**Background**

An integrator equips metalworking shops with arc-welding cells and fits each one to the customer's hall. It needs an overhead gantry welding robot cell with two workstations. The operator loads one while the robot welds at the other. The integrator supplies the control cabinet, the welding sources, and the booth walls with everything mounted on them. Volume is 20 cells a year.

**Goals**

- Station one takes work up to 1.9 x 1.3 x 0.6 m, station two 1.9 x 1.0 x 0.6 m. Each takes 500 kg, with its centre of gravity 100 to 400 mm above the mounting face and within 50 mm of the middle.
- Both stations turn long work about its long axis; a half turn takes under 2.5 s.
- About once a week, station two changes to short work: 500 kg, centre of gravity 300 mm from its mounting face, turned and also tilted by 90 degrees. Two people change over within an hour, using the hall crane.
- The robot carries 16 kg, reaches the whole upper side of the work, repeats a point to 0.1 mm, and changes station in under 4 s.
- Production cost below EUR 200,000, without the integrator's share.

**Constraints**

- Space 12 x 7 m, height 5.2 m; total mass below 9 t.
- Existing concrete slab, up to 10 mm out of level. The hall crane lifts 2 t.
- Tool interface ISO 9409-1-50-4-M6. Existing fixtures bolt to 28 mm holes at 100 mm pitch.
- Supply 400 V three-phase. Welding current up to 400 A, with a return path that spares gears and bearings.
- Welding spatter and dust, two shifts a day.
- EN ISO 10218-2 and EN 60204-1.

**Design reasoning**

**One arm for two stations**

The cost aim settles the first choice. Two fixed arms would each stand idle while their station is loaded, so I use one arm on a track. A floor track would put rails and rack where spatter falls and take a strip of floor beside the turning work. I hang the arm from a carriage on the front of one overhead beam instead. The columns stand behind the stations, which leaves the loading side open.

Reach sets the arm's length. The work surface lies 840 mm above the floor, and the torch adds 595 mm below the wrist centre. The front edge of 1.3 m wide work is 1,410 mm ahead of the arm's vertical axis. From the shoulder joint, 260 mm out and 2,590 mm up, the wrist must reach √(1,150² + 1,155²) = 1,630 mm. An upper arm of 700 and a forearm of 1,000 with a 125 offset give 1,708. A 900 forearm would give 1,609 and fall short.

**A beam that twists more than it sags**

I estimate 600 kg for carriage, arm and wire gear. With the arm stretched forward, their centre is about 0.8 m ahead of the rails. That is 600 × 9.81 × 0.8 = 4,700 N m. Over the 250 mm rail gauge, each of four guide blocks sees about 9.4 kN from this moment, against a rating of 49.5 kN.

The beam is a closed 300 × 300 × 12 box, because an open section would be far softer in twist. On three columns 4,060 mm apart, with each span taken alone, it sags about 0.2 mm at mid-span. Without the middle column the span doubles and the sag becomes eight times as much, 1.6 mm. The columns stand 810 mm behind the beam's line to leave room for the elbow, and I pay for that. One column taking the whole 10.5 kN m leans about 0.6 mrad, which is nearly 2 mm at the front edge of the work. This repeats at a taught point, but seams programmed offline will need the seam camera.

Milling rail seats on an 8.8 m weldment needs a very large machine. I mill six plates of 1,438 mm, jack them true on the raw beam and pour epoxy behind them. Saddle, deck and gussets are likewise milled singly and screwed together.

The track motor gives 11.5 N m through 10:1 to a pinion of 39 mm pitch radius, rated at 2,500 N after losses. That accelerates 600 kg at 4.2 m/s². At 2 m/s the 5.0 m between station middles takes about 3 s. A runaway at that speed carries 1,200 J, the drive's peak push of 6,000 N over the 75 mm stroke adds 450, and each end buffer absorbs 2,000 J.

**Torque through the arm**

For the load cases I put the 16 kg load's centre 130 mm past the flange and estimate the links beyond the shoulder at 100 kg.

- A1 turns about a vertical axis, so it only accelerates. Its rated 980 N m gives about 5 rad/s² on some 200 kg m².
- A2 needs about 730 N m for the links and 16 × 9.81 × 1.96 = 308 for the load, against 1,225.
- A3 needs about 370 N m against 550.
- A4 and A5 each see up to 16 × 9.81 × √(0.254² + 0.1²) = 43 N m, with the load also 100 mm off centre, against drive ratings of 68 and 60. A5's reducer alone is rated at 47, which leaves little for acceleration.
- A6 sees 16 N m with the load 100 mm off centre, against 30 for the drive and 25 for its reducer alone.

A1 to A3 use bought cycloidal reducers with their own main bearings, and A4 to A6 strain wave units. A5 and A6 have their motors in the forearm and a belt in each arm of the wrist fork.

Base and shoulder are ductile iron, since their mass stays near A1. Upper arm, elbow, forearm and fork are A356. All are sand-cast: twenty sets a year won't pay for dies. Casting asks for draft, core openings and machining stock on the seats. The wrist body is milled from 7075. The elbow and shoulder covers are printed in PA12, which needs no mould.

**Tables that hang below their axis**

The left table with fixtures comes to about 610 kg. If its face lay on the turning axis, work with its centre 400 mm up would need 500 × 9.81 × 0.4 = 1,960 N m, the drive's whole rating. I hang the face 200 mm below the axis, so tall work balances the table. The worst case is now low work: 1,200 N m for the table plus 490 for the load, and about 1,710 with the 50 mm side offset. The motor's 14.3 N m through 180:1 covers the rated 1,960. Station two has a turning drive of the same type.

The tables are 10 mm plate on ribs, with the required hole grid. They take bolted fixtures and are not heavy system tables. The 845 mm swing radius of the left table leaves 195 mm above the floor. Two spring-loaded brushes on the back of each driven faceplate return the welding current, 200 A each against a rating of 300.

**Tilting without the long table**

Tilting station two's long table as a cantilever would take about 1,043 kg × 9.81 × 1.51 m = 15,450 N m, beyond the 9,000 N m reducer. So the long table runs between the driven faceplate and a counter bearing, and comes out for short work. The faceplate's M16 threads don't fit the existing fixtures, so short work goes on an adapter plate with the 28 mm hole grid. It is 25 mm thick and stands on 60 mm legs, which leave room for the nuts. That puts the short load 673 mm from the tilt axis: 500 × 9.81 × 0.673 = 3,300 N m. The adapter plate adds 64 × 9.81 × 0.36 = 230, and cradle and faceplate bring the sum to an estimated 4,120. The drive gives 28.6 × 292.2 × 0.8 = 6,680, about 1.6 times the need, so its size is a place to look for savings.

Tilting with the table still fitted would wreck the counter bearing. A hand bolt therefore locks the cradle, and a second bolt parks the counter faceplate. The parking bolt crosses a 5 mm gap and 28 mm of faceplate; with a table on, it meets the table's bracket there. Its switch closes only over the last 3 mm of a 45 mm stroke. The tilt motor gets torque only when the parking bolt is home and the cradle bolt is drawn.

For the change, 24 M16 bolts come out while the table rests on four pins, at most about 3 kN on each, with the work still on it. The crane then lifts it away and brings the adapter plate from the side of the right column. The four M16 screws that hang it there also hold it to the faceplate, where the load pulls at most about 5 kN on each.

**Cables, building and service**

Servo cables run in one chain and welding current, gas, water and wire in the other. The arm's harness drops through hollow A1, loops past A2 and A3 in a conduit, and enters the forearm through hollow A4. Spring balancers carry the torch hoses. Five sockets on the middle column take the integrator's cabinet cables.

Columns, beam and positioners are mostly profile-cut S355 plate and sawn tube, welded; cut edges without a machined chamfer need deburring by hand. On site the columns are anchored, the beam levelled, and seats, rails and rack fitted. The carriage follows, then the arm, lifted in whole. Positioners are levelled on jack screws, lined up and grouted before their tables go on. Oil plugs, zero-gauge holes and small caps over the belts serve maintenance.

**Check against the brief**

- Work size: met. There is 2,096 mm between the table brackets, and the tables are 1,500 and 1,200 wide.
- Load on both stations: turning torque is met, 1,710 of 1,960 N m at worst, with table mass estimated. Bending of the loaded tables and the moment it puts on the turn reducers are to be tested.
- Half turn: met, under 2 s against 2.5. At 120 degrees a second it takes 1.5 s; starting and stopping on peak torque, 4,900 less 1,710 N m on an estimated 350 kg m², add about 0.2.
- Short work: tilt torque is met. The load and the adapter plate also put about 2,400 N m of bending on the turn reducer, whose moment rating must be confirmed. Well past 90 degrees wide or deep work can strike the housing, so the tilt drive's travel ends at 92; the brief asks for no more than 90.
- Changeover within an hour: to be tested, with the adapter plate for short work to bolt on as well.
- 16 kg: holding torque is met on estimated link masses. At A5 the load's 43 N m and about 2 for the hand's own weight stay within the reducer's 47; acceleration there is to be tested, and the mean torque over a welding cycle worked out against the 75 N m it allows. Reach: met, 1,708 against 1,630 mm. As dressed, the torch hoses come taut at about −118 degrees on A1, so its range ends at −110 on that side.
- Repeatability of 0.1 mm: to be tested.
- Station change: the track takes about 3 s. The arm must fold clear of the positioners and the welding screen in the same time, so the whole change is to be tested.
- Space: met by structure and chains, within 12 x 7 x 5.2 m. Length is 10.5 m over the chain bends, which pass the tray's ends at full travel; depth is about 6.1 m and height 4.7 m. The arm stretched along the beam could sweep 12.7 m, so safe limits on track and A1 must be set to keep it inside.
- Mass: met, about 8 t of 9 by estimate. The heaviest single lift, the beam, is about 1.1 t, within the crane's 2 t.
- Slab 10 mm out of level: met. The gantry has jack screws and levelling studs. The positioners' bearings have only 2 mm of shim, 8 too few, so their feet have jack screws too: 40 mm long in 25 mm plate, they lift a foot by up to 15 mm before it is grouted. The M20 anchors go 180 mm deep, so the buyer must still give the slab's thickness and strength.
- Tool flange and 400 V supply: met, with four M6 on a 50 mm circle and 400 V motors. Hole grid: met on both tables and, for short work, on the adapter plate, which has 36 holes of 28 mm at 100 mm pitch.
- 400 A return: brush capacity is met, with 600 A on each head. Reducers and bearings are not insulated from the tables, so it isn't shown that the return spares them. The stray current is to be tested; if it flows there, the faceplates and counter bearings need insulation, which the model lacks.
- Spatter, dust and two-shift duty: seals, wipers and covers are provided; life is to be tested.
- Standards: missed. The light curtains stand 2.1 m ahead of the left table's swing, and stopping times must be measured. No screen stands between the stations, and the integrator's outer walls alone can't shield the loader from the arc or bar the way across to the robot. Before release a rigid welding screen must close that gap; its height has to be worked out between the arc on tilted work and the path of the folded arm, and may cost time at the station change. EN 60204-1 is open until earthing and cable protection are checked together with the integrator's cabinet.
- Cost: not costed; parts and hours have to be priced against the EUR 200,000. One shared arm, small milled plates, a common turning drive and sand castings serve it.

design.py (build123d, millimetres) builds the pieces and their assembly, and ends with product, the parts list, where each made piece names the folder of its shop programs. Its other words: bodies: what moves as one, the first standing still; joins: how the copies of a body hold; joints: a tree, each at 0 in the pose drawn; stops: copies that meet at the end of a range; loops: pins that close a linkage; couples: gears, screws, belts and cables; cables: drawn only; order: each copy with the way it comes from, and how far; show: about six seconds of the product at work; stands: false if it is held, hung or bolted down; mounted: what a wall, door or bench holds; carries: the load of its use; yearly: how many are made in a year; spec: the ratings, loads, sizes and flows of such a product; drives: what moves each axis; tools: tool points with their payload; tolerances: datums, sizes and fits that matter, by piece. Part 1 of 7:

FILE: design.py
"""Overhead gantry welding cell: a hanging six-axis arm on a track, over a turning and a turn-and-tilt station."""
import functools
import math
from bisect import bisect
from collections import defaultdict, namedtuple
from contextlib import contextmanager
from itertools import accumulate

from build123d import *


# ---------------------------------------------------------------- materials and finishes
STEEL, SHEET, GALVANISED, C45, GEAR_STEEL = "structural steel S355", "steel DC01", "galvanised steel DX51D", "steel C45", "case-hardening steel 16MnCr5"
MILD, ALLOY, CAST_ALLOY, IRON = "mild steel S235", "aluminium 6061-T6", "aluminium A356", "ductile iron"
ORANGE, DARK, BLACK, YELLOW, GREY = "#e2600f paint", "#2f3136 paint", "#161618 paint", "#e3cb1e paint", "#c3c6c8 paint"
BRIGHT, OILED, SILVER, ZINC = "bright steel", "dark grey steel", "aluminium", "zinc steel"
PITCH = {3: 0.5, 4: 0.7, 5: 0.8, 6: 1, 8: 1.25, 10: 1.5, 12: 1.75, 16: 2, 20: 2.5, 24: 3}
CLEAR = {3: 3.4, 4: 4.5, 5: 5.5, 6: 6.6, 8: 9, 10: 11, 12: 13.5, 16: 17.5, 20: 22}
PLAY, WIDE_PLAY = 0.04, 0.12  # a pilot is this much under its bore; the second holds for large ones in milled bores
RING_GRIP, SEAL_GRIP = 0.015, 0.25  # interference of a bearing's ring, and of a seal's rubber jacket
SKIM = 1  # seats on weldments are milled this deep after welding
LEAD = 0.5  # lead-in chamfer
EDGE_BREAK = 0.3  # on the cut edges of plates that a hand meets
PLUG, PLUG_PITCH, PLUG_L = 10, 1, 8  # oil ports take taper plugs DIN 906 M10 x 1
GAUGE_D, GAUGE_DEPTH = 4, 6  # a two-pin gauge bridges a pair of these holes when an axis stands at zero
PIN_D, PIN_L, DIAMOND_PLAY, PIN_POSITION, REAMER_OVERRUN = 10, 20, 0.02, 0.04, 0.3  # locating pins

# ---------------------------------------------------------------- gantry
COLUMN_PITCH, COLUMN_Y, COLUMN_W, COLUMN_D, COLUMN_WALL, COLUMN_TOP = 4060, 2375, 250, 350, 10, 2565
FOOT_T, COLUMN_FOOT, COLUMN_FOOT_Y, ANCHOR_EDGE, ANCHOR_H, COLUMN_JACKS, JACK_STEP = 25, (800, 1000), -85, 50, 70, (560, 900), 90
RIB_L, RIB_H, RIB_T = 160, 320, 12
NOSE_Y, NOSE_H, HAUNCH_H, HAUNCH_T, SOFFIT_T = -905, 95, 375, 10, 5
CAP_W, CAP_Y, CAP_T, CAP_HOLE, PLATE_WASHER = 420, (-935, 400), 15, 34, (21, 56, 6)
BEAM_L, BEAM_H, BEAM_WALL, BEAM_Y, BEAM_Z, BEAM_END_T = 8830, 300, 12, 1565, 2795, 10
PAD_W, PAD_D, PAD_T, PAD_Y, STUD_SPAN, STUD_L = 440, 270, 25, 1585, (350, 200), 110
SEAT_L, SEAT_W, SEAT_T, SEAT_COUNT, LAND_H, RESIN_T = 1440, 296, 16, 6, 4, 3
SEAT_PITCH, SEAT_ROWS, SEAT_SINK, SEAT_JACKS = 240, (-90, 90), 10.5, (1320, 140)
SEAT_Y = BEAM_Y - BEAM_H / 2 - RESIN_T - SEAT_T  # face that carries rails and rack
RAIL_L, RAIL_W, RAIL_H, RAIL_WAIST, RAIL_SINK, RAIL_PITCH, RAIL_GAUGE = SEAT_COUNT * SEAT_L, 34, 29, 25, 12, 80, 250  # profile rail, size 35
BLOCK_L, BLOCK_STEEL, BLOCK_W, BLOCK_H, BLOCK_GAP, BLOCK_HOLES, BLOCK_SPAN = 112.4, 80, 70, 55, 7.5, 50, 500
RACK_MODULE, RACK_TEETH, RACK_SIDE, RACK_COUNT, RACK_SCREWS, RACK_SCREW_Y = 3, 125, 30, 7, 9, 16
RACK_L, RACK_SCREW_PITCH = RACK_TEETH * math.pi * RACK_MODULE, SEAT_L / 11  # nine of these pitches are a length of rack to 0.1
LAND = (7, (RAIL_GAUGE - RAIL_W) / 2)  # its edges are the datums of the rack and of the upper rail
RACK_X, RACK_Z = (RAIL_L - RACK_COUNT * (RACK_L + RACK_SCREWS * RACK_SCREW_PITCH)) / 2, BEAM_Z + LAND[0] - RACK_SIDE + RACK_MODULE
STOP_X, STOP_Z, STOP_L, STOP_H, STOP_T, STOP_RIB, STOP_RIB_T = 4325, 2845, 130, 90, 30, 55, 20
BUFFER_D, BUFFER_L, BUFFER_TAIL, BUFFER_STROKE, BUFFER_OUT, BUFFER_FLANGE, BUFFER_HOLES = 45, 150, 96, 75, 85, (68, 12), 50
TRAY_X, TRAY_L, TRAY_COUNT, TRAY_W, TRAY_H, TRAY_T, TRAY_Y = -4950, 2362, 4, 400, 150, 2, 1750
BEARER_SIDE, BEARER_WALL, BEARER_L, BEARER_Y = 80, 6, 450, 1500
TRAY_SEATS = (600, 1400, 2200)  # bearers under each length of tray
TRAY_Z = BEAM_Z + BEAM_H / 2 + BEARER_SIDE
TRAY_PORT_X, TRAY_PORT_Z, TRAY_PORT_D = 300, 60, 76  # the supply cables enter through the back wall, below the carriage's joists

# ---------------------------------------------------------------- carriage; x from the axis A1
CARRIAGE_X, A1_Y = 2030, 760
SADDLE_X, SADDLE_Z, SADDLE_T = (-310, 450), (-170, 255), 25
SADDLE_Y, BLOCK_SEAT = SEAT_Y - BLOCK_H - SADDLE_T + SKIM, (104, 76, 9.5)
DECK_Z, DECK_T, DECK_W, DECK_CORNER, DECK_NOSE, GUSSET_T, GUSSET_LEG = 2905, 25, 480, 140, 205, 20, 62
GUSSET_TOOLING = [(-60, 20), (200, 70), (350, -40), (500, 70), (518, -226)]
SADDLE_SINK, GUSSET_SCREWS, DECK_SIDE_SCREWS, DECK_BACK_SCREWS = 12, (-125, -60, 0, 60, 185, 225), (-110, 0, 110, 220, 400, 510), (-150, -50, 50, 150)
DECK_TOP = DECK_Z - SKIM + DECK_T
TRACK_TEETH, DRIVE_X, GREASER_X, GREASER_TEETH, PINION_HUB, PINION_RECESS = 26, 370, 100, 18, (56, 14), 42
DRIVE_Z = RACK_Z - BEAM_Z - RACK_MODULE * TRACK_TEETH / 2
GREASER_Z = RACK_Z - BEAM_Z - RACK_MODULE * GREASER_TEETH / 2
GEARBOX_SIDE, GEARBOX_EAR, GEARBOX_PILOT, GEARBOX_HOLES, GEARBOX_OUT, GEARBOX_UP, GEARBOX_SHAFT, GEARBOX_RATIO = 140, 12, 90, 116, 78, 110, 32, 10
MESH_TRAVEL = 2  # the gearbox slides up and down in slots, to set the pinion's backlash in the rack
SWITCH_Z, SWITCH_GAP, FLAG_L, FLAG_W, FLAG_H, FLAG_SINK, FLAG_SCREWS, GEARBOX_KEY, HUB_SCREW_Z = 50, 2, 920, 20, 40, 22, 800, 10, 35
SWITCH_SPOTS, SWITCH_L = [(-120, SWITCH_Z), (120, SWITCH_Z)], SADDLE_T + BLOCK_H - SKIM - LAND_H - FLAG_H - SWITCH_GAP
PLATFORM_X, PLATFORM_Y, PLATFORM_Z, PLATFORM_T, PURLIN_WALL = (-710, 480), (-310, 340), 3300, 8, 6
LEG_X, LEG_W, LEG_D, LEG_FOOT, LEG_FOOT_T, LEG_SCREWS, JOIST_SIDE, JOIST_WALL, JOIST_END = 205, 50, 100, (64, 190), 10, 150, 50, 4, 1165
CHAIN_D, CHAIN_Y, CHAIN_X, CHAIN_END_T, CHAIN_END_HOLES = 70, (900, 1080), 500, 4, [(0, -62), (0, 62)]

# ---------------------------------------------------------------- arm: links, pose and ranges
A2_Z, A2_OFFSET, UPPER_ARM, A4_OFFSET, FOREARM = 2590, 260, 700, 125, 1000
POSE = {"A1": 2, "A2": 54, "A3": 29, "A4": -90, "A5": 63, "A6": 0, "left turn": 0, "right turn": 40}
RANGE = {"A1": (-110, 185), "A2": (-35, 155), "A3": (-120, 154), "A4": (-165, 165), "A5": (-130, 130), "A6": (-300, 300)}
BASE_D, BASE_FLANGE, BASE_FLANGE_T, BASE_CIRCLE, BASE_ROOM, BASE_ROOF, CONDUIT_D, PINION_ROOM = 290, 400, 22, 352, 180, 18, 60, (60, 68)
CONDUIT_BORE, CONDUIT_SEAL = 50, (58, 72, 8)  # shaft, outside, width
BASE_WAIST = [(BASE_D + 24, BASE_FLANGE_T), (BASE_D + 6, BASE_FLANGE_T + 12)]
ARM_SIDE = 260  # from the arm's middle plane to the faces that carry the upper arm
SHOULDER_WALL, SHOULDER_BOSS, SHOULDER_WEB, SHOULDER_WINDOW, SHOULDER_SIDE, SHOULDER_CAP, SHOULDER_CAP_CIRCLE = 8, 204, 20, 164, 98, 216, 196
LID_Y, LID_SCREWS, LID_FOOT, DRAIN_R = 50, (138, 3, 30), 6, 50  # lid of the shoulder's window, oil drain of A1
HARNESS_D, HOLDER_SPOT, HOLDER_OUT, GLAND_SPOTS, GLAND_Z = 44, (440, -95.3), 55, [(-150, 130), (-150, 190)], -136
# rows of a sculpted body: x, from and to across, from and to along the joint's axis, fullness, parting
SHOULDER_ROWS = [(-125, 35, 148, -106, 118, 4, 0), (0, 5, 152, -108, 130, 4, 0), (120, -110, 166, -96, 156, 4.5, 0), (200, -186, 200, -88, 166, 5, 0), (260, -205, 212, -85, 168, 5, 0), (452, -205, 212, -85, 168, 5, 0)]
SHOULDER_ENDS = dict(start=(95, "y"), end=(185, "z"), draft=3)
UPPER_ROWS = [(-150, -148, 148, -44, 44, 4, 0), (20, -148, 148, -44, 44, 4, 0), (105, -136, 136, -47, 47, 4, 0), (210, -116, 116, -76, 57, 4, 0), (350, -98, 98, -88, 60, 4, 0), (510, -94, 94, -78, 54, 4, 0), (612, -104, 104, -47, 46, 4, 0), (685, -112, 112, -44, 42, 4, 0), (814, -112, 112, -44, 42, 4, 0)]
UPPER_ENDS = dict(start=(148, "z"), end=(112, "z"))
UPPER_MID, UPPER_HALF, UPPER_WALL, UPPER_WEB, UPPER_HATCH, HATCH_RIM, HATCH_T, PRESSURE_RING_T = 302, 50, 9, 18, (164, 130), 17, 3, 5
HATCH_BOSS = (20, 22)
ELBOW_ROWS = [(-322, 86, 236, -58, 70, 6, 0), (-262, 68, 246, -72, 78, 6, 0), (-205, 28, 262, -118, 88, 6, 0), (-110, -70, 270, -130, 93, 6, 0), (0, -113, 274, -134, 95, 6, 0), (116, -66, 274, -134, 92, 6, 0)]
ELBOW_ENDS = dict(start=(26, "dome"))
ELBOW_FRONT, ELBOW_WEB, ELBOW_WALL, BARREL_D, COVER_WALL = 116, 18, 9, 230, 3.5
SPLIT_ANGLE, SPLIT_OUT, COVER_SCREWS = 42, 120, [(x, y) for x in (-45, 185) for y in (-72, 110)]
ROLL_CASE_T, ROLL_CASE_R, ROLL_CASE_SCREWS = 62, (86, 66), [(-52, -56), (-52, 56), (62, -60), (62, 60), (128, -18), (128, 18)]
ROLL_MODULE, ROLL_TEETH, ROLL_FACE, ROLL_TUBE, ROLL_HUB, ROLL_PINION_ROOM = 1.5, (60, 40), 12, 32, 54, 35
ROLL_SEAL, ROLL_PINS = (30, 37, 4), [(-28, -62), (92, 52)]
ROLL_SPAN = ROLL_MODULE * sum(ROLL_TEETH) / 2
ROOT_D, ROOT_T, ROOT_CIRCLE, ROOT_PILOT, ROOT_FLANGE = 178, 16, 164, 124, 12
FOREARM_ROWS, FOREARM_WALL = [(12, 75), (150, 72), (330, 66), (450, 60), (530, 56.5)], 7  # distance from its root, radius
WRIST_L, WRIST_D, WRIST_SPIGOT, WRIST_SPIGOT_L, WRIST_FLANGE, WRIST_FLANGE_T, WRIST_CIRCLE = 196, 112, 100, 6, 138, 12, 126
FORK_R, FORK_TAIL_R, FORK_TAIL_X, FORK_HALF, FORK_GAP, FORK_RELIEF, FORK_THROAT, FORK_BOSS, FORK_DRAFT = 71, 51, -124, 60, 29, 48, -103, 66, 2
FORK_SEAT, WRIST_COVER_H, WRIST_COVER_ROUND, WRIST_COVER_ROOM, WRIST_COVER_BORE, BELT_WAY = 39, 20, 12, 15, 100, (20, 16)
WRIST_CAP, WRIST_CAP_T, WRIST_CAP_CIRCLE, WRIST_CAP_HOLE = 66, 3, 54, 42
DRUM_R, DRUM_HALF, DRUM_WEB, DRUM_ROOM, NECK_X, NECK_D, NECK_BORE = 64, 27, 8, 61, (73, 93), 92, 30
DRUM_BLEND = 9
DRUM_WAIST = (NECK_X[0] - DRUM_BLEND, math.sqrt((DRUM_R + DRUM_BLEND) ** 2 - (NECK_X[0] - DRUM_BLEND) ** 2))  # centre of the blend
BELT_PITCH, BELT_W, BELT_SPAN, PULLEY_TEETH, PULLEY_W = 3, 9, 132, (20, 30), 12  # HTD 3M
BELT_BACK, IDLER_D, IDLER_SPOT, IDLER_THROW = 1.2, 16, (72, 7), 1.5  # along and across the span
MITRE_MODULE, MITRE_TEETH, MITRE_Z, WRIST_MOTOR_Z, MOTOR_POCKET = 1.5, 16, (8, 23), 21, (46, 88)
SPINDLE_D, SPINDLE_BEARINGS, PULLEY_Z, SLEEVE_D, SLEEVE_FLANGE, SLEEVE_CIRCLE, SLEEVE_Z = 8, (23, 56), 61, 28, 42, 35, (24, 52, 56, 60)
HUB_KEY, HUB_KEY_L, HUB_KEY_SINK, SPINDLE_KEYS = 3, 8, 1.8, (MITRE_Z[1] - 6, PULLEY_Z + PULLEY_W / 2)  # DIN 6885 A
CROSS_X = -math.sqrt(BELT_SPAN ** 2 - WRIST_MOTOR_Z ** 2)
TOOL_D, TOOL_T, TOOL_CIRCLE, TOOL_PILOT, DOWEL_ANGLE = 63, 14, 50, 31.5, 45  # ISO 9409-1-50-4-M6
INSULATOR_D, INSULATOR_T, INSULATOR_SINK, SENSOR_CIRCLE, SENSOR_L, HOLDER_T, TORCH_OFFSET, TORCH_D = 96, 16, 10, 82, 72, 30, 72, 40
HOSE_D, HOSE_EYE, HOSE_EYE_D, HOSE_ARM_T = 44, (-64, 450), 76, 8
TORCH_NECK, TORCH_BEND, TORCH_BEND_R, TORCH_NOZZLE = 215, 45, 90, 105

# ---------------------------------------------------------------- drives
Servo = namedtuple("Servo", "name flange ear pilot spigot circle screw shaft reach key end stator brake encoder kg rating")
LARGE = Servo("Main motor", 130, 12, 110, 5, 145, 8, 24, 50, 8, 8, 160, 45, 35, 11, "3 kW, 11.5 N m, peak 34 N m, 5000 rpm, 7 A")
TURNING = Servo("Turn motor", 130, 12, 110, 5, 145, 8, 24, 50, 8, 8, 190, 45, 35, 13, "3 kW, 14.3 N m, peak 43 N m, 4000 rpm, 8 A")
LONG = Servo("Tilt motor", 140, 14, 130, 4, 165, 10, 32, 58, 10, 10, 290, 50, 35, 26, "7.5 kW, 28.6 N m, peak 100 N m, 4500 rpm, 17 A")
MEDIUM = Servo("Elbow motor", 100, 10, 95, 3, 115, 8, 19, 45, 6, 6, 120, 38, 30, 6, "1.5 kW, 4.8 N m, peak 14 N m, 5000 rpm, 4 A")
SMALL = Servo("Roll motor", 80, 8, 70, 3, 90, 5, 16, 26, 5, 5, 90, 34, 26, 2.9, "0.6 kW, 1.3 N m, peak 4.5 N m, 6000 rpm, 1.8 A")
MINI = Servo("Wrist motor", 40, 5, 30, 2.5, 46, 4, 8, 25, HUB_KEY, 0, 120, 32, 24, 1.2, "0.48 kW, 0.57 N m, peak 2.5 N m, 8000 rpm, 1.7 A")
Reducer = namedtuple("Reducer", "name od pilot back flange front circle screw count boss out_circle out_screw out_count bore ratio kg rating")
A1_GEAR = Reducer("A1 reducer", 250, 199, 25, 20, 48, 228, 10, 12, 176, 138, 12, 9, 73, 36.75, 19.5, "hollow cycloidal reducer 100C, 980 N m")
A2_GEAR = Reducer("A2 reducer", 230, 186, 24, 18, 55, 211, 10, 12, 170, 136, 12, 9, 0, 145.61, 13.9, "cycloidal reducer 125N, 1225 N m")
A3_GEAR = Reducer("A3 reducer", 183, 148, 20, 16, 52, 168, 8, 12, 134, 106, 10, 9, 0, 145.61, 8.9, "cycloidal reducer 60N, 600 N m")
TURN_GEAR = Reducer("Turn reducer", 347, 260, 40, 25, 66, 315, 12, 12, 240, 190, 16, 9, 100, 34.86, 55.6, "hollow cycloidal reducer 200C, 1960 N m")
TILT_GEAR = Reducer("Tilt reducer", 460, 390, 60, 36, 93, 428, 16, 16, 335, 280, 20, 9, 0, 292.2, 150, "cycloidal reducer, size 900, 9000 N m")
A4_GEAR = Reducer("A4 reducer", 147, 115, 32.5, 11, 25, 132, 5, 12, 97, 72, 5, 12, 36, 50, 3.1, "strain wave reducer, hollow unit 32, with crossed roller bearing, 76 N m")
A5_GEAR = Reducer("A5 reducer", 110, 86, 14, 7, 21, 100, 4, 8, 72, 48, 5, 8, 0, 100, 1.3, "strain wave reducer, flat unit 25, with crossed roller bearing, 47 N m, mean load up to 75 N m")
A6_GEAR = Reducer("A6 reducer", 90, 70, 14, 6, 17, 81, 4, 8, 58, 48, 5, 4, 0, 50, 0.8, "strain wave reducer, short unit 20, with crossed roller bearing, 25 N m, mean load up to 34 N m")
Adapter = namedtuple("Adapter", "gear motor od ring spigot spigot_l skirt hub seal")
INPUT_HUB, INPUT_D, SEAL_D, SEAL_W, CORD, GROOVE = 40, 26, 55, 7, 2, 1.5
A2_ADAPTER = Adapter(A2_GEAR, LARGE, 246, 30, 188, 24, 44, INPUT_HUB, SEAL_D)
A3_ADAPTER = Adapter(A3_GEAR, MEDIUM, 216, 28, 150, 22, 41, INPUT_HUB, SEAL_D)
TILT_ADAPTER = Adapter(TILT_GEAR, LONG, TILT_GEAR.od, 72, 200, 24, 0, 50, 65)
ADAPTER_OF = {adapter.gear: adapter for adapter in (A2_ADAPTER, A3_ADAPTER, TILT_ADAPTER)}
SPUR_MODULE, SPUR_TEETH, SPUR_FACE, BACKLASH = 2, 24, 30, 0.08
Stage = namedtuple("Stage", "gear motor teeth motor_z bearing span")
A1_STAGE, TURN_STAGE = (Stage(*sizes, SPUR_MODULE * (sizes[2] + SPUR_TEETH) / 2) for sizes in ((A1_GEAR, LARGE, 80, 110, "6812"), (TURN_GEAR, TURNING, 124, 119, "6818")))
CENTRE_GEAR_Z, OUTPUT_RECESS, MOTOR_SEALS = (24, 49), 2, {24: (28, 40, 7), 16: (20, 30, 5)}  # from the motor's flange; centres an output; by shaft
BEARINGS = {"688": (8, 10.6, 16, 5), "6810": (50, 55, 65, 7), "6812": (60, 66, 78, 10), "6818": (90, 98, 115, 13)}  # bore, inner ring, outside, width
BEARING_GRAMS = {"6810": 52, "6812": 104, "6818": 276}
SHOULDER_TOP = DECK_Z - A1_STAGE.motor_z - A1_GEAR.front - A2_Z
SHOULDER_SEAT = ARM_SIDE - A2_GEAR.front - A2_ADAPTER.ring
ELBOW_SEAT = ARM_SIDE - A3_GEAR.front - A3_ADAPTER.ring
ROOT_X = ELBOW_FRONT + ROLL_CASE_T + A4_GEAR.front
FOREARM_L = FOREARM - WRIST_L - ROOT_X - ROOT_T
WRIST_MOTOR_X = CROSS_X - MITRE_Z[0] - MINI.reach

# ---------------------------------------------------------------- positioners
STAND_SIDE, STAND_WALL, STAND_TOP, STAND_CAP_T, STAND_FOOT, STAND_GAP, PILLOW_SPAN = 300, 10, 968, 25, (580, 540), 45, 220
STAND_SOLE, STAND_BOLTS = (380, 420), (320, 360)
PILLOW_H, PILLOW_L, PILLOW_W, PILLOW_BOLTS, PILLOW_FOOT, PILLOW_SEAT, PILLOW_RING = 69.8, 241, 70, 184, 25, 110, 75.6  # UCP212
SHIM_T = 2
AXIS_Z = STAND_TOP + SHIM_T + PILLOW_H
LEFT_X, RIGHT_X, STATION_L = -3990, 1040, 2540  # fronts of the head plates; room between two faceplates
FACEPLATE_D, FACEPLATE_T, FACEPLATE_RECESS, FACEPLATE_BORE = 820, 28, 5, 80
FACEPLATE_PINS, RIM_BLOCK, RIM_BLOCK_ANGLE = (520, 8, 31), (50, 25, 15), 134
JOURNAL_D, JOURNAL_L, JOURNAL_FLANGE, TRUNNION_L, TRUNNION_FLANGE, TRUNNION_CIRCLE = 60, 352, 26, 148, 150, 116
HEAD_W, HEAD_H, HEAD_T, HEAD_L, HEAD_ROOF, HEAD_EAVES, HEAD_SIDE_T, HOOD_T, SOLE_T = 520, 720, 50, 420, 145, 110, 20, 2, 20
CRADLE_L, CRADLE_ROOF, CRADLE_SIDE_T = 495, 240, 25
TURN_CASE_R, TURN_CASE_ROOM, TURN_CASE_CIRCLE = (156, 92), (260, 48), 286
BRUSH_Y, BRUSH_ANGLES, BRUSH_FACE, BRUSH_SCREWS, RETURN_HOLES, HEAD_TOOLING = -330, (-20, 20), (50, 25), 86, [(-16, -310), (16, -310)], (400, 500)
PEDESTAL, PEDESTAL_FOOT, SOLE_SCREWS = (400, 550), (620, 920), (240, 420)
PEDESTAL_TOP = round(AXIS_Z - HEAD_H / 2 - SOLE_T, 1)
TILT_X, CHEEK_T, CHEEK_OUT, RIM_T, SKIN_T = 840, 15, 757, 5, 3
CHEEK_IN = HEAD_W / 2 + CRADLE_SIDE_T + TILT_ADAPTER.ring + TILT_GEAR.front - OUTPUT_RECESS
CRADLE_LOBE, CHEEK_LOBE = TILT_GEAR.od + 20, TILT_GEAR.boss + 25  # round seats of the tilt reducer, behind the cradle
LOCK_SPOT, LOCK_D, LOCK_STROKE, LOCK_FLANGE, LOCK_HOLES, LOCK_HANDLE = (640, 780), 24, 30, (120, 12), 90, 100
PARK_Y, PARK_Z, PARK_GAP, PARK_STROKE, PARK_BODY, PARK_HANDLE = 180, -160, 5, 45, (44, 170), 130  # parking lock of the counter faceplate, from the turning axis
PARK_X, PARK_FLANGE, PARK_FLANGE_T, PARK_HOLES = -70, 96, 10, 72  # its flange on the stand's rear wall, from the stand's middle
BED_X, BED_W, PLINTH_SIDE, PLINTH_X, FLOOR_T = (10, 1100), 1800, 120, (180, 930), 15
CHEEK = [(160, 160), (160, 1035), (980, 1160), (1045, 1085), (1045, 990), (785, 550), (785, 492), (952, 492), (952, 160)]
CHEEK_POSTS, POST_D = [(215, 215), (215, 985), (640, 1050), (985, 1040), (730, 560), (895, 215)], 25
SHELF, SHELF_T, BACK_WALL_H = (260, 100), 25, 620
BOX, BOX_WALL, BOX_FIXINGS, BOARD, BOARD_HOLES, BOARD_PLUGS = (200, 250, 135), 2, (150, 200), (110, 120), (100, 110), 51
MAIN_BOX, MAIN_BOX_FIXINGS, ENTRY_FRAME = (200, 700, 135), (150, 650), (172, 56, 14)
TERMINALS = (6, 80, 35, 59, 92)  # terminal rails in a box: from and to across, from and to off the end wall, height

# ---------------------------------------------------------------- tables and fixtures
GRID, GRID_HOLE, TABLE_BUSH = 100, 28, (24.5, 50, 6)  # the hole grid of system 28, in a light ribbed top to which fixtures are bolted
Table = namedtuple("Table", "name length width apron")
LEFT_TABLE, RIGHT_TABLE = Table("Left", 2500, 1500, 120), Table("Right", 2400, 1200, 90)
TABLE_T, APRON_T, TABLE_DROP, TABLE_GAP, TABLE_RIB_PITCH, RUNNER = 10, 8, 200, 20, 500, 60
STRINGER_H, STRINGER_Y = 180, 250
BRACKET_Y, BRACKET_W, BRACKET_H, BRACKET_L, BRACKET_T, BRACKET_RIBS = 200, 290, 290, 220, 18, 90
BRACKET_BOLTS = [(x, y) for x in (-95, 0, 95) for y in (140, 265)]
BRACKET_BOLT_L, TABLE_LIFT, TILT_WORK_OUT = 40, 800, 300  # the crane lifts the right table out; short work then goes on an adapter plate on the driven faceplate
CARRIER_D, CARRIER_PLAY, CARRIER_IN, CARRIER_OUT, CARRIER_SINK = 16, 0.2, 24, 16, 2  # a pin in a groove under each bracket carries and locates that table
CARRIER_GRIP, CARRIER_COLLAR = 0.035, (22, 1.5)
FIXTURE, FIXTURE_T, FIXTURE_X, FIXTURE_Y, FIXTURE_BOLTS, WORK_SIDE, WORK_L, REST_H = (490, 260), 12, 140, 500, (50, 350), 50, 1090, 40
LEFT_WORK, RIGHT_WORK = (500, 1100, 1700), (400, 900, 1400)
RISER_X, RISER_L, RISER_W, RISER_WALL, REST_WALL, THIN_WALL, CLAMP_HOLES = 150, 110, 70, 6, 4, 3, (50, 36)
FIXTURE_STRAP, STRAPPED_BOLTS, FIXTURE_HOLES = (254, 54), (50, 150), [(x, y) for x in range(-50, 400, GRID) for y in (-GRID, GRID)]
STRAP_THREADS, BOLT_SHOULDER, BOLT_STUD = [(-50, GRID), (250, GRID), (150, -GRID), (250, -GRID)], FIXTURE_T - 0.5, FIXTURE_T - 0.5
STOP_BAR, STOP_BAR_T, STOP_BAR_SPOTS = (360, 70), 20, [(2200, -400), (2200, 400)]
SHORT_PLATE, SHORT_HOLES, SHORT_LEG, SHORT_SINK, STORE_BAR, STORE_Z = (580, 25), 6, (40, 60), 17, (280, 50, 25), 1100  # adapter plate for short work, and its place on the right column

# ---------------------------------------------------------------- guard posts and operator panel
GUARD_X, GUARD_Y, POST_PITCH, POST_SIDE, POST_WALL, POST_H, POST_Z = -327, -2950, 198, 80, 6, 2200, 22
POST_FOOT, POST_FOOT_T, POST_ANCHORS = (190, 160), 10, (140, 110)
CURTAIN_Z, CURTAIN_L, CURTAIN_W, CURTAIN_GAP, CURTAIN_FIXINGS = 208, 1555, 52, 20, (-18, 1573)
PANEL, PANEL_X, PANEL_Z, PANEL_T, PANEL_FIXINGS, DEVICE_HOLE = (304, 600, 118), -12, 1510, 2, 520, 22.5
PANEL_HOLE = 5.8  # ISO 273 coarse, for M5
DUCT_W, DUCT_D, DUCT_Z, SPACER_L = 86, 62, 76, 60
SELECTORS, STOP_BUTTON = [(-66, 148), (-4, 148), (58, 148)], (52, 70)
BUTTONS = {"White": [(-76, 94)], "Green": [(-38, 94), (-76, -63), (-4, -63), (68, -63)], "Red": [(0, 94), (-76, 41), (-38, 41)], "Blue": [(-76, -9), (68, -9)]}

# ---------------------------------------------------------------- features that many pieces share
UP = (Align.CENTER, Align.CENTER, Align.MIN)
CUT = Mode.SUBTRACT
HERE, SIDE, FRONT, FLIP = Location(), Location(Plane.YZ), Location(Plane.XZ), Rot(180, 0, 0)
Drilling = namedtuple("Drilling", "at along d depth tap thread ream through fine")
PIECES, HOLES, FOLDS, DRAWING = {}, defaultdict(list), {}, []


def made(material, finish, **more):
    """Enters a piece in the parts list under its function's name, with the holes that it gets."""
    def enter(function):
        folder = function.__name__.removeprefix("make_")
        name = folder.replace("_", " ").capitalize()
        PIECES[name] = {"material": material, "finish": finish, **({} if "bought" in more else {"folder": folder}), **more}

        @functools.cache
        @functools.wraps(function)
        def make():
            with drawing(name):
                return function()
        make.name = name
        return make
    return enter


def bought(what, material, finish, grams, **more):
    return made(material, finish, bought=what, grams=grams, **more)


def unit_part(part, material, finish, share=0.0):
    """A part of a bought unit that comes in several sizes; share is its part of the unit's mass."""
    def enter(function):
        @functools.cache
        @functools.wraps(function)
        def make(size):
            with drawing(f"{size.name} {part}"):
                return function(size)

        def of(size):
            what = f"{size.rating}, {size.ratio} to 1" if isinstance(size, Reducer) else f"AC servo motor 400 V, {size.rating}, with 24 V spring brake and multiturn encoder"
            PIECES[f"{size.name} {part}"] = {"bought": what, "material": material, "finish": finish, **({"grams": round(size.kg * share * 1000)} if share else {})}
            return f"{size.name} {part}"
        make.of = of
        return make
    return enter


@contextmanager
def drawing(name):
    DRAWING.append(name)
    yield
    DRAWING.pop()
    for hole in HOLES[name]:
        if hole.tap:
            PIECES[name].setdefault("threads", []).append(thread(hole.tap, hole.at, hole.at + hole.along * hole.thread, pitch=hole.fine))


def thread(d, start, end, male=False, pitch=None):
    return {"male": male, "d": d, "pitch": pitch or PITCH[d], "from": xyz(start), "to": xyz(end)}


def xyz(vector):
    return [round(v, 5) for v in vector]


def top(z):
    return Pos(0, 0, z)


def polar(radius, angle):
    return radius * math.cos(math.radians(angle)), radius * math.sin(math.radians(angle))


def ring(circle, count, start=0.0, x=0.0):
    return [(x + u, v) for u, v in (polar(circle / 2, start + 360 * k / count) for k in range(count))]


def corners(across, along, x=0.0, y=0.0):
    return [(x + i * across / 2, y + j * along / 2) for i, j in ((-1, -1), (1, -1), (1, 1), (-1, 1))]


def row(pitch, count, y=0.0):
    return [((k - (count - 1) / 2) * pitch, y) for k in range(count)]


def mirrored(points):
    """The same spots, seen from the other face."""
    return [(x, -y) for x, y in points]


def radial(radius, angle, z):
    """A spot on a round face, with z outward."""
    return top(z) * Rot(0, 0, angle) * SIDE * top(radius)


def rod(d, z0, z1, at=HERE):
    return Solid.make_cylinder(d / 2, z1 - z0, Plane(at * top(z0)))


def disc(d, z0, z1, at=HERE, mode=Mode.ADD):
    """A round boss, or with CUT a bore, from z0 to z1."""
    with Locations(at * top(z0)):
        Cylinder(d / 2, z1 - z0, align=UP, mode=mode)


def block(width, depth, z0, z1, radius=0.0, at=HERE, mode=Mode.ADD):
    """A pad, or with CUT a pocket, from z0 to z1."""
    with BuildSketch(Plane(at * top(z0))) as outline:
        RectangleRounded(width, depth, radius) if radius else Rectangle(width, depth)
    extrude(outline.sketch, amount=z1 - z0, mode=mode)


def slab(points, thickness, radius=0.0):
    with BuildSketch() as outline:
        Polygon(*points, align=None)
        if radius:
            fillet(outline.vertices(), radius)
    extrude(outline.sketch, amount=thickness, dir=(0, 0, 1))


def turned(points, at=HERE, mode=Mode.ADD):
    """A profile of (diameter, z), revolved about z."""
    with BuildSketch(Plane(at * FRONT)) as profile:
        Polygon(*[(d / 2, z) for d, z in points], align=None)
    revolve(profile.sketch, Axis.Z.located(at), mode=mode)


def box_section(width, height, wall, length):
    with BuildSketch() as outline:
        RectangleRounded(width, height, 2 * wall)
        RectangleRounded(width - 2 * wall, height - 2 * wall, wall, mode=CUT)
    extrude(outline.sketch, amount=length)


def pear(radius, other, span):
    """Two circles, the second at x = span, and their common tangents."""
    way = math.copysign(1, span)
    cos = (radius - other) / span
    sin = math.sqrt(1 - cos * cos)
    a, b, c, d = (radius * cos, radius * sin), (span + other * cos, other * sin), (span + other * cos, -other * sin), (radius * cos, -radius * sin)
    with BuildSketch() as outline:
        with BuildLine():
            Line(a, b)
            ThreePointArc(b, (span + way * other, 0), c)
            Line(c, d)
            ThreePointArc(d, (-way * radius, 0), a)
        make_face()
    return outline.sketch.face()


def fold(path, thickness, radius, width):
    """Bent sheet along z; the metal lies left of the path."""
    FOLDS[DRAWING[-1]] = path, thickness, radius, width
    points = [Vector(p) for p in path]
    lefts = [Vector(0, 0, 1).cross(b - a).normalized() for a, b in zip(points, points[1:])]
    pairs = list(zip([lefts[0], *lefts], [*lefts, lefts[-1]]))
    others = [p + (m + n) * (thickness / (1 + m.dot(n))) for p, (m, n) in zip(points, pairs)]
    with BuildSketch() as profile:
        Polygon(*points, *others[::-1], align=None)
        for p, q, (m, n) in list(zip(points, others, pairs))[1:-1]:
            inner, outer = (q, p) if m.cross(n).Z > 0 else (p, q)
            fillet(profile.vertices().sort_by_distance(inner)[0], radius)
            fillet(profile.vertices().sort_by_distance(outer)[0], radius + thickness)
    extrude(profile.sketch, amount=width, dir=(0, 0, 1))


def drill(at, points, d, depth, through=True, ream=False, size=0, length=0, fine=None):
    """Holes that enter the face `at` and run down its z."""
    cutters = []
    for point in points:
        mouth = at * Pos(*point)
        HOLES[DRAWING[-1]].append(Drilling(mouth.position, -Plane(mouth).z_dir, d, depth, size, length, ream, through, fine))
        cutter = rod(d, -depth, 0, mouth)
        cutters.append(cutter.fuse(rod(size, -length, 0, mouth)) if size else cutter)
    add(cutters, mode=CUT)


def tap(at, points, size, length, through=False, fine=None):
    pitch = fine or PITCH[size]
    drill(at, points, round(size - pitch, 2), length + (0 if through else 3 * pitch), through, size=size, length=length, fine=fine)


def counterbore(at, points, size, depth, sink):
    drill(at, points, CLEAR[size], depth)
    drill(at, points, {4: 8, 5: 10, 6: 11, 8: 15, 10: 18, 16: 26}[size], sink, through=False)


def oil_port(at, depth):
    drill(at, [(0, 0)], PLUG - PLUG_PITCH, depth, through=False, size=PLUG, length=PLUG_L + 3, fine=PLUG_PITCH)
    turned([(0, -depth), (PLUG - PLUG_PITCH, -depth), (0, -depth - 0.3 * (PLUG - PLUG_PITCH))], at, CUT)


def gauge_hole(at):
    drill(at, [(0, 0)], GAUGE_D, GAUGE_DEPTH, through=False, ream=True)


def pin_holes(at, points, d=PIN_D, depth=PIN_L / 2 + 2):
    drill(at, points, d, depth, through=False, ream=True)


def flank(module, teeth, backlash):
    """Radius and half angle of an involute tooth at its root, base, middle and tip."""
    pitch = module * teeth / 2
    base, root, tip = pitch * math.cos(math.radians(20)), pitch - 1.25 * module, pitch + module
    involute = lambda r: math.tan(math.acos(base / r)) - math.acos(base / r)
    half = lambda r: math.degrees((math.pi * module / 2 - backlash) / (2 * pitch) + involute(pitch) - involute(max(r, base)))
    start = max(base, root)
    return [(r, half(r)) for r in (root, start, (start + tip) / 2, tip)]


def gear(module, teeth, z0, z1):
    """Spur teeth of 20 degrees, one of them on +x."""
    side, edges = flank(module, teeth, BACKLASH), []
    for k in range(teeth):
        rising, falling = ([(*polar(r, 360 * k / teeth + way * half), z0) for r, half in side] for way in (-1, 1))
        for points in (rising, falling):
            edges += [Edge.make_three_point_arc(*points[1:])] + ([Edge.make_line(*points[:2])] if side[1][0] > side[0][0] else [])
        edges += [Edge.make_line(rising[3], falling[3]), Edge.make_line(falling[0], (*polar(side[0][0], 360 * (k + 1) / teeth - side[0][1]), z0))]
    extrude(Face(Wire(edges)), amount=z1 - z0, dir=(0, 0, 1))


def keyway_top(shaft, key):
    return shaft / 2 + {3: 1.4, 5: 2.3, 6: 2.8, 8: 3.3, 10: 3.3}[key]  # DIN 6885


def keyed_bore(shaft, key, z0, z1):
    turned([(0, z0), (shaft + 2 * LEAD, z0), (shaft, z0 + LEAD), (shaft, z1), (0, z1)], mode=CUT)
    block(keyway_top(shaft, key), key, z0, z1, at=Pos(keyway_top(shaft, key) / 2, 0), mode=CUT)


def parallel_key(shaft, key, z0, z1):
    block(keyway_top(shaft, key) - 0.3, key - 0.02, z0, z1, at=Pos((keyway_top(shaft, key) - 0.3) / 2, 0))


# ---------------------------------------------------------------- sculpted bodies
def contour(x, y0, y1, z0, z1, n, mid, slope, side):
    """The outline across X at x: y0 to y1 wide at height mid, z0 to z1 high. n: 2 an ellipse, 3 full, 6 nearly square; (above, below) if they differ. Both halves lean in from mid by slope, the draft."""
    y, half, edges = (y0 + y1) / 2, (y1 - y0) / 2, []
    for high, power in zip((z1 - mid, z0 - mid), n if isinstance(n, tuple) else (n, n)):
        if abs(high) < 1e-6:
            edges.append(Edge.make_line((x, y1, mid), (x, y0, mid)))
            continue
        lean = min(slope * abs(high), 0.6 * half)
        turns = [k * math.pi / 400 for k in range(401)]
        rise = [abs(math.sin(t)) ** (2 / power) if 0 < k < 400 else 0 for k, t in enumerate(turns)]
        fine = [Vector(x, y + (half - lean * r) * math.copysign(abs(math.cos(t)) ** (2 / power), math.cos(t)), mid + high * r) for t, r in zip(turns, rise)]
        run = [0, *accumulate((b - a).length for a, b in zip(fine, fine[1:]))]
        spots = [(bisect(run, s := run[-1] * k / 12) - 1, s) for k in range(1, 12)]
        points = [fine[0], *(fine[i] + (fine[i + 1] - fine[i]) * ((s - run[i]) / (run[i + 1] - run[i])) for i, s in spots), fine[-1]]
        ways = [Vector(0, -lean, way * high).normalized() * (run[-1] / 12) for way in (1, -1)]
        edges.append(Edge.make_spline(points, ways, parameters=list(range(13)), scale=False))
    return Wire([edges[side < 0], Edge.make_line((x, y0, mid), (x, y1, mid))] if side else edges)


def rounded(s, depth, how):
    """Rows that close the end s over depth: a "dome", a barrel about "y" or "z" (which narrows at its tip, for draft), or "flat" with an edge of that radius."""
    x, y0, y1, z0, z1, n, mid = s
    y, out = (y0 + y1) / 2, []
    for f in (0.12, 0.2, 0.3, 0.4, 0.5, 0.6, 0.7, 0.8, 0.87, 0.93, 0.97, 0.99, 1):
        fy, fz = {"dome": (f, f), "y": (1, f), "z": (f, 1 - (1 - f) ** 4 * 1.3), "flat": (1, 1)}[how]
        edge = abs(depth) * (1 - f) * (how == "flat")
        out.append((x + depth * (1 - math.sqrt(1 - f * f)), y + (y0 - y) * fy + edge, y + (y1 - y) * fy - edge, mid + (z0 - mid) * fz + edge, mid + (z1 - mid) * fz - edge, n, mid))
    return out


def even(rows):
    """Rows at even steps, on curves that pass through the given ones and never overshoot them: a loft through uneven sections bulges."""
    flat = [(*r[:5], *(r[5] if isinstance(r[5], tuple) else (r[5], r[5])), r[6]) for r in rows]
    steps = [math.hypot(b[0] - a[0], max(abs(v - u) for u, v in zip(a[1:5], b[1:5]))) for a, b in zip(flat, flat[1:])]
    rates = [[(v - u) / h for u, v in zip(a, b)] for a, b, h in zip(flat, flat[1:], steps)]
    slopes = [rates[0], *([2 * p * q / (p + q) if p * q > 0 else 0 for p, q in zip(a, b)] for a, b in zip(rates, rates[1:])), rates[-1]]
    out, count = [], min(max(round(sum(steps) / 15), 20), 40)
    for i in range(count):
        s, k = i * sum(steps) / (count - 1), 0
        while k < len(steps) - 1 and s > steps[k]:
            s, k = s - steps[k], k + 1
        t, h = s / steps[k], steps[k]
        r = [(1 + 2 * t) * (1 - t) ** 2 * a + t * (1 - t) ** 2 * h * p + t * t * (3 - 2 * t) * b + t * t * (t - 1) * h * q for a, b, p, q in zip(flat[k], flat[k + 1], slopes[k], slopes[k + 1])]
        out.append((*r[:5], (r[5], r[6]), r[7]))
    return out


def laid(rows, wall, start, end, past):
    rows = [(*r[:5], r[5] if len(r) > 5 else 2.5, r[6] if len(r) > 6 else (r[3] + r[4]) / 2) for r in rows]
    if wall:
        slope = lambda k, i: (rows[min(k + 1, len(rows) - 1)][i] - rows[max(k - 1, 0)][i]) / (rows[min(k + 1, len(rows) - 1)][0] - rows[max(k - 1, 0)][0])
        rows = [(r[0], *(r[i] + wall * math.hypot(1, slope(k, i)) * (1 if i % 2 else -1) for i in range(1, 5)), *r[5:]) for k, r in enumerate(rows)]
    for way, how in ((1, start), (-1, end)):
        first, rest = (rows[0], rows[1:]) if way > 0 else (rows[-1], rows[-2::-1])
        first = (first[0] + way * (wall if how else -past * bool(wall)), *first[1:])
        rows = ((rounded(first, way * max(how[0] - wall, 1), how[1]) if how else [first]) + rest)[::way]
    return even(rows)


def body(rows, wall=0.0, start=None, end=None, side=0, past=1.0, draft=1.5, at=Plane.XY):
    """A smooth solid along X through rows (x, y0, y1, z0, z1, n, mid); n and mid may be left off; mid = z0 (a flat bottom) is for solid bodies with square or dome ends only.
    start, end: (depth, "dome", "y", "z" or "flat") closes that end inside the first or last x, round or with an edge radius, and the next row lies further in than depth; None cuts it square and leaves it open.
    With wall: the room inside, which runs past an open end. side: 1 or -1 gives only what lies above or below mid; a room then reaches 1 past it, so that a half shell is the one less the other. at: where X, Y and Z lie."""
    rows = [(*r[:6], r[6] - side * bool(wall)) for r in laid(rows, wall, start, end, past)]
    near = [(rows[max(k - 1, 0)], rows[min(k + 1, len(rows) - 1)]) for k in range(len(rows))]
    steep = [min(math.hypot(1, max(abs(b[1] - a[1]), abs(b[2] - a[2])) / (b[0] - a[0])), 4) for a, b in near]
    return Solid.make_loft([at * contour(*r, math.tan(math.radians(draft)) * s, side) for r, s in zip(rows, steep)])


# ---------------------------------------------------------------- standard parts
CAP_HEAD = {3: (5.5, 2.5), 4: (7, 3), 5: (8.5, 4), 6: (10, 5), 8: (13, 6), 10: (16, 8), 12: (18, 10), 16: (24, 14), 20: (30, 17)}  # head, key
BUTTON_HEAD = {3: (5.7, 1.65, 2), 4: (7.6, 2.2, 2.5), 5: (9.5, 2.75, 3), 6: (10.5, 3.3, 4), 8: (14, 4.4, 5)}  # head, height, key
HEXAGON = {12: (18, 7.5, 10.8), 16: (24, 10, 14.8), 20: (30, 12.5, 18), 24: (36, 15, 21.5)}  # across flats, head, nut
WASHER = {5: (20, 2), 8: (32, 3), 10: (40, 3)}  # shaft end washers: outside, thickness
FLAT_WASHER = {10: (10.5, 20, 2), 16: (17, 30, 3), 24: (25, 44, 4)}  # bore, outside, thickness


def hexagon(flats, z0, z1, mode=Mode.ADD):
    with BuildSketch(Plane.XY.offset(z0)) as outline:
        RegularPolygon(flats / 2, 6, major_radius=False)
    extrude(outline.sketch, amount=z1 - z0, mode=mode)


@functools.cache
def make_cap_screw(d, length):
    head, key = CAP_HEAD[d]
    with BuildPart() as screw:
        turned([(0, -length), (d, -length), (d, 0), (head, 0), (head, d), (0, d)])
        hexagon(key, 0.45 * d, d, CUT)
    return screw.part


@functools.cache
def make_button_screw(d, length):
    head, height, key = BUTTON_HEAD[d]
    with BuildPart() as screw:
        turned([(0, -length), (d, -length), (d, 0), (head, 0), (0.95 * head, 0.35 * height), (0.5 * head, height), (0, height)])
        hexagon(key, 0.4 * height, height, CUT)
    return screw.part


@functools.cache
def make_set_screw(d, length):
    with BuildPart() as screw:
        disc(d, -length, 0)
        hexagon(d / 2, -length / 2, 0, CUT)
    return screw.part


@functools.cache
def make_bolt(d, length):
    with BuildPart() as bolt:
        disc(d, -length, 0)
        hexagon(HEXAGON[d][0], 0, HEXAGON[d][1])
    return bolt.part


@functools.cache
def make_stud(d, length):
    with BuildPart() as stud:
        disc(d, -length, 0)
    return stud.part


@functools.cache
def make_nut(d):
    with BuildPart() as nut:
        hexagon(HEXAGON[d][0], 0, HEXAGON[d][2])
        disc(d, 0, HEXAGON[d][2], mode=CUT)
    return nut.part


@bought("ISO4035 M20", "steel", ZINC, 36)
def make_lock_nut():
    with BuildPart() as nut:
        hexagon(HEXAGON[20][0], 0, 10)
        disc(20, 0, 10, mode=CUT)
    return nut.part


@bought("ISO7040 M6", "steel", ZINC, 2)
def make_stop_nut():
    with BuildPart() as nut:
        hexagon(10, 0, 5.2)
        disc(9.6, 5.2, 7)
        disc(6, 0, 7, mode=CUT)
    return nut.part


def flat_ring(bore, outside, thickness):
    with BuildPart() as washer:
        disc(outside, 0, thickness)
        disc(bore, 0, thickness, mode=CUT)
    return washer.part


@functools.cache
def make_washer(d):
    return flat_ring(*FLAT_WASHER[d])


@bought("heavy washer 21 x 56 x 6", "steel", ZINC, 100)
def make_plate_washer():
    return flat_ring(*PLATE_WASHER)


@bought(f"ISO2338 {PIN_D}x{PIN_L}", "steel", BRIGHT, 12)
def make_locating_pin():
    with BuildPart() as pin:
        disc(PIN_D, 0, PIN_L)
    return pin.part


def diamond_pin(d, length):
    """A round shank, and a head that bears only on two lands across x, a quarter of its diameter wide."""
    flank = [(d / 8, -d / 2), (0.4 * d, 0), (d / 8, d / 2)]
    with BuildPart() as pin:
        turned([(0, 0), (d, 0), (d, length / 2), (d - DIAMOND_PLAY, length / 2), (d - DIAMOND_PLAY, length - LEAD), (d - 2 * LEAD, length), (0, length)])
        with BuildSketch(Plane.XY.offset(length / 2)):
            Polygon(*flank[::-1], (d, -d / 2), (d, d / 2), align=None)
            mirror(about=Plane.YZ)
        extrude(amount=length / 2, dir=(0, 0, 1), mode=CUT)
    return pin.part


@bought(f"diamond locating pin {PIN_D} x {PIN_L}, hardened, shank m6, head f7", "steel", BRIGHT, 10)
def make_diamond_pin():
    return diamond_pin(PIN_D, PIN_L)


PLUG_THREAD = [thread(PLUG, (0, 0, 0), (0, 0, -PLUG_L), True, PLUG_PITCH)]

@bought("taper screw plug DIN906 M10x1, steel, hexagon socket 5", "mild steel", ZINC, 3.9, threads=PLUG_THREAD)
def make_oil_plug():
    with BuildPart() as plug:
        disc(PLUG, -PLUG_L, 0)
        hexagon(5, -4, 0, CUT)
    return plug.part


@bought("gear breather M10x1, oil-tight, opens at 0.2 bar", "brass", "brass", 16, threads=PLUG_THREAD)
def make_breather():
    with BuildPart() as breather:
        disc(PLUG, -PLUG_L, 0)
        hexagon(14, 0, 6)
        disc(12, 6, 11)
    return breather.part


@functools.cache
def make_end_washer(d):
    with BuildPart() as washer:
        disc(WASHER[d][0], 0, WASHER[d][1])
        disc(d + 0.4, 0, WASHER[d][1], mode=CUT)
    return washer.part


@functools.cache
def make_inner_ring(number):
    bore, race, _, width = BEARINGS[number]
    with BuildPart() as inner:
        disc(race, 0, width)
        if number != "688":
            disc(race + 2, width / 3, width * 2 / 3)
        disc(bore, 0, width, mode=CUT)
    return inner.part


@functools.cache
def make_outer_ring(number):
    _, race, outside, width = BEARINGS[number]
    with BuildPart() as outer:
        turned([(race + 0.1, 0.3), (outside - 2, 0.3), (outside - 2, 0), (outside, 0), (outside, width), (outside - 2, width), (outside - 2, width - 0.3), (race + 0.1, width - 0.3)])
        if number != "688":
            disc(race + 2.1, width / 3 - 0.03, width * 2 / 3 + 0.03, mode=CUT)
    return outer.part


def grommet(hole, sheet):
    """z = 0 lies on the sheet's inner face."""
    with BuildPart() as rubber:
        turned([(hole - 12, -4), (hole, -4), (hole + 3, 0), (hole, 0), (hole, sheet), (hole + 10, sheet), (hole + 6, sheet + 4), (hole - 12, sheet + 4)])
    return rubber.part


def lip_seal(shaft, outside, width):
    wall = min(3, (outside - shaft) / 3.5)
    with BuildPart() as seal:
        turned([(shaft + wall, 0), (outside + SEAL_GRIP, 0), (outside + SEAL_GRIP, width), (outside - wall, width), (outside - wall, 2), (shaft + wall + 2, 2), (shaft + wall, width - 1), (shaft, width - 1), (shaft, width - 2)])
    return seal.part


def anchor_rod(d):
    with BuildPart() as anchor:
        turned([(0, -ANCHOR_H), (d, -ANCHOR_H), (d, -2), (d - 4, 0), (0, 0)])
    return anchor.part


@bought("bonded anchor rod M20 x 250, set 180 deep", "steel", ZINC, 170, threads=[thread(20, (0, 0, 0), (0, 0, -ANCHOR_H), True)])
def make_floor_anchor():
    return anchor_rod(20)


@bought("bonded anchor rod M12 x 180, set 110 deep", "steel", ZINC, 60, threads=[thread(12, (0, 0, 0), (0, 0, -ANCHOR_H), True)])
def make_post_anchor():
    return anchor_rod(12)


# ---------------------------------------------------------------- servo motors: flange on z = 0, shaft along +z, plugs toward +x
def motor_holes(motor, x=0.0):
    return ring(motor.circle, 4, 45, x)


def motor_shell(motor, z0, z1):
    """The square shell, hollowed at its corners for the screws and their key."""
    with BuildSketch(Plane.XY.offset(z0)) as outline:
        Rectangle(motor.flange, motor.flange)
        inset = motor.circle / math.sqrt(8) - CAP_HEAD[motor.screw][0] / 2 - 1
        with Locations(corners(2 * inset + motor.flange, 2 * inset + motor.flange)):
            RectangleRounded(motor.flange, motor.flange, motor.screw / 2, mode=CUT)
    extrude(outline.sketch, amount=z1 - z0)


def plug_spot(motor, which):
    """Mouth of the keyed socket: 0 for power and brake, 1 for the encoder. The smallest motor has both at its back."""
    if motor is MINI:
        return 0, 16 * which - 8, -motor.stator - motor.brake - motor.encoder - 10
    return motor.flange / 2 + 20, 0, -motor.stator - (motor.brake / 2, motor.brake + motor.encoder / 2)[which]


@unit_part("stator", "steel", BLACK, 0.6)
def make_motor_stator(motor):
    with BuildPart() as stator:
        block(motor.flange, motor.flange, -motor.ear, 0, motor.flange / 12)
        motor_shell(motor, -motor.stator, -motor.ear)
        turned([(0, 0), (motor.pilot - PLAY, 0), (motor.pilot - PLAY, motor.spigot - LEAD), (motor.pilot - 2 * LEAD, motor.spigot), (0, motor.spigot)])
        disc(motor.shaft + 4.1, -motor.stator, motor.spigot, mode=CUT)
        disc(motor.flange / 2 + 1, 15 - motor.stator, -20, mode=CUT)
        if seal := MOTOR_SEALS.get(motor.shaft):
            seat(seal[1], motor.spigot - seal[2], motor.spigot)
        drill(HERE, motor_holes(motor), CLEAR[motor.screw], motor.ear)
    return stator.part


@unit_part("rotor", "steel", BRIGHT, 0.24)
def make_motor_rotor(motor):
    collar = motor.reach - {SMALL: ROLL_FACE + 2, MINI: MITRE_Z[1] - MITRE_Z[0]}.get(motor, SPUR_FACE)
    with BuildPart() as rotor:
        disc(motor.shaft + 4, -motor.stator - motor.brake - motor.encoder / 2, collar)
        disc(motor.flange / 2, 15.2 - motor.stator, -20.2)
        turned([(0, collar), (motor.shaft, collar), (motor.shaft, motor.reach - 1), (motor.shaft - 1, motor.reach - LEAD), (0, motor.reach - LEAD)])
        parallel_key(motor.shaft, motor.key, collar + 1, motor.reach - 2 if motor.end else collar + 1 + HUB_KEY_L)
        if motor.end:
            tap(top(motor.reach), [(0, 0)], motor.end, 3 * motor.end)
    return rotor.part


@unit_part("brake", "steel", BLACK, 0.12)
def make_motor_brake(motor):
    z0, z1 = -motor.stator - motor.brake, -motor.stator
    with BuildPart() as brake:
        motor_shell(motor, z0, z1 - 1)
        disc(0.75 * motor.flange, z0, z1)
        if motor is not MINI:
            disc(24, 0, plug_spot(motor, 0)[0], top(plug_spot(motor, 0)[2]) * SIDE)
        disc(motor.shaft + 4.1, z0, z1, mode=CUT)
    return brake.part


@unit_part("encoder", "aluminium", BLACK, 0.04)
def make_motor_encoder(motor):
    d, z1 = 0.75 * motor.flange, -motor.stator - motor.brake
    z0 = z1 - motor.encoder
    with BuildPart() as encoder:
        turned([(0, z0), (d - 3, z0), (d, z0 + 1.5), (d, z1), (0, z1)])
        if motor is MINI:
            for which in (0, 1):
                disc(10, 0, 10, Pos(plug_spot(motor, which)))
        else:
            disc(20, 0, plug_spot(motor, 1)[0], top(plug_spot(motor, 1)[2]) * SIDE)
        disc(motor.shaft + 4.1, z1 - motor.encoder / 2 - 1, z1, mode=CUT)
    return encoder.part


@bought("rotary shaft seal 28 x 40 x 7", "rubber FKM", "black rubber", 9)
def make_motor_seal():  # for a motor whose pinion runs in oil
    return lip_seal(*MOTOR_SEALS[LARGE.shaft])


@bought("rotary shaft seal 20 x 30 x 5", "rubber FKM", "black rubber", 4)
def make_roll_motor_seal():
    return lip_seal(*MOTOR_SEALS[SMALL.shaft])


# ---------------------------------------------------------------- reducers: seat of the flange on z = 0, output toward +z
def case_holes(unit):
    return ring(unit.circle, unit.count, 180 / unit.count)


def output_holes(unit):
    if unit.out_count == 9:  # three groups, between the crankshafts
        spread = 15 if unit is TILT_GEAR else 20
        return [polar(unit.out_circle / 2, middle + step) for middle in (30, 150, 270) for step in (-spread, 0, spread)]
    return ring(unit.out_circle, unit.out_count, 180 / unit.out_count)


def input_d(unit):
    return unit.bore + 8 if unit.bore else 14 if unit in (A5_GEAR, A6_GEAR) else INPUT_D


def motor_seat(unit):
    return -ADAPTER_OF[unit].ring - ADAPTER_OF[unit].spigot_l


@unit_part("case", "alloy steel", OILED, 0.52)
def make_reducer_case(unit):
    pilot, room = unit.pilot - PLAY, (ADAPTER_OF[unit].hub if unit in ADAPTER_OF else input_d(unit)) + 0.1
    with BuildPart() as case:
        turned([(room, -unit.back), (pilot - 2, -unit.back), (pilot, 1 - unit.back), (pilot, 0), (unit.od, 0), (unit.od, unit.flange), (pilot, unit.flange),
                (pilot, unit.front - (10 if unit.out_count == 9 else 4)), (unit.boss + 0.1, unit.front - (10 if unit.out_count == 9 else 4)), (unit.boss + 0.1, 6), (unit.boss + 6, 6), (unit.boss + 6, 2), (room, 2)])
        if unit.out_count == 9:  # groove of the O-ring
            turned([(unit.pilot - 2 * GROOVE, -10 - 0.7 * CORD), (unit.pilot, -10 - 0.7 * CORD), (unit.pilot, 0.7 * CORD - 10), (unit.pilot - 2 * GROOVE, 0.7 * CORD - 10)], mode=CUT)
        drill(top(unit.flange), case_holes(unit), CLEAR[unit.screw], unit.flange)
    return case.part


@unit_part("output", "bearing steel", BRIGHT, 0.42)
def make_reducer_output(unit):
    boss, room = unit.boss - PLAY, input_d(unit) + 0.9
    with BuildPart() as output:
        turned([(room, 2.1), (unit.boss + 5.8, 2.1), (unit.boss + 5.8, 5.9), (boss, 5.9), (boss, unit.front - LEAD), (boss - 2 * LEAD, unit.front), (room, unit.front)])
        tap(top(unit.front), output_holes(unit), unit.out_screw, 2 * unit.out_screw)
        if unit is A1_GEAR:
            drill(top(unit.front), [(0, DRAIN_R)], 8, unit.front)  # oil way
    return output.part


@unit_part("input", "alloy steel", BRIGHT)
def make_reducer_input(unit):
    with BuildPart() as shaft:
        if stage := next((s for s in (A1_STAGE, TURN_STAGE) if s.gear is unit), None):  # centre gear
            back, front = (z - stage.motor_z for z in CENTRE_GEAR_Z)
            _, _, outside, width = BEARINGS[stage.bearing]
            gear(SPUR_MODULE, stage.teeth, back, front)
            disc(input_d(unit), front, 10)
            disc(unit.bore, back, 10, mode=CUT)
            seat(outside - RING_GRIP, -back - width, -back, FLIP)
        elif adapter := ADAPTER_OF.get(unit):  # input gear on the motor's shaft
            motor = adapter.motor
            end = motor_seat(unit) + motor.reach
            disc(adapter.hub, end - SPUR_FACE, end + 5)
            disc(INPUT_D, end, 30)
            disc(max(15, CAP_HEAD[motor.end][0] + 2), end + 25, 30, mode=CUT)
            keyed_bore(motor.shaft, motor.key, end - SPUR_FACE, end)
            disc(CLEAR[motor.end], end, end + 25, mode=CUT)
        elif unit.bore:  # hollow wave generator shaft
            disc(input_d(unit), -unit.back - 1, unit.front - 1)
            disc(ROLL_HUB - PLAY, -unit.back - 7, -unit.back - 0.4)
            disc(unit.bore, -unit.back - 7, unit.front, mode=CUT)
            tap(top(-unit.back - 7) * FLIP, ring(45, 6), 4, 6.6, through=True)
        else:  # wave generator with a stub for a pulley or a mitre gear
            collar, stub = (-unit.back - 1, PULLEY_W) if unit is A5_GEAR else (MITRE_Z[1] - NECK_X[1], MITRE_Z[1] - MITRE_Z[0])
            disc(input_d(unit), collar, 10)
            disc(SPINDLE_D, collar - stub, collar)
            parallel_key(SPINDLE_D, HUB_KEY, collar - 2 - HUB_KEY_L, collar - 2)
    return shaft.part


@functools.cache
def make_o_ring(unit):
    with BuildPart() as seal:
        Torus((unit.pilot - 2 * GROOVE + CORD) / 2, CORD / 2)
    return seal.part


@bought("rotary shaft seal 40 x 55 x 7", "rubber FKM", "black rubber", 14)
def make_shaft_seal():
    return lip_seal(INPUT_HUB, SEAL_D, SEAL_W)
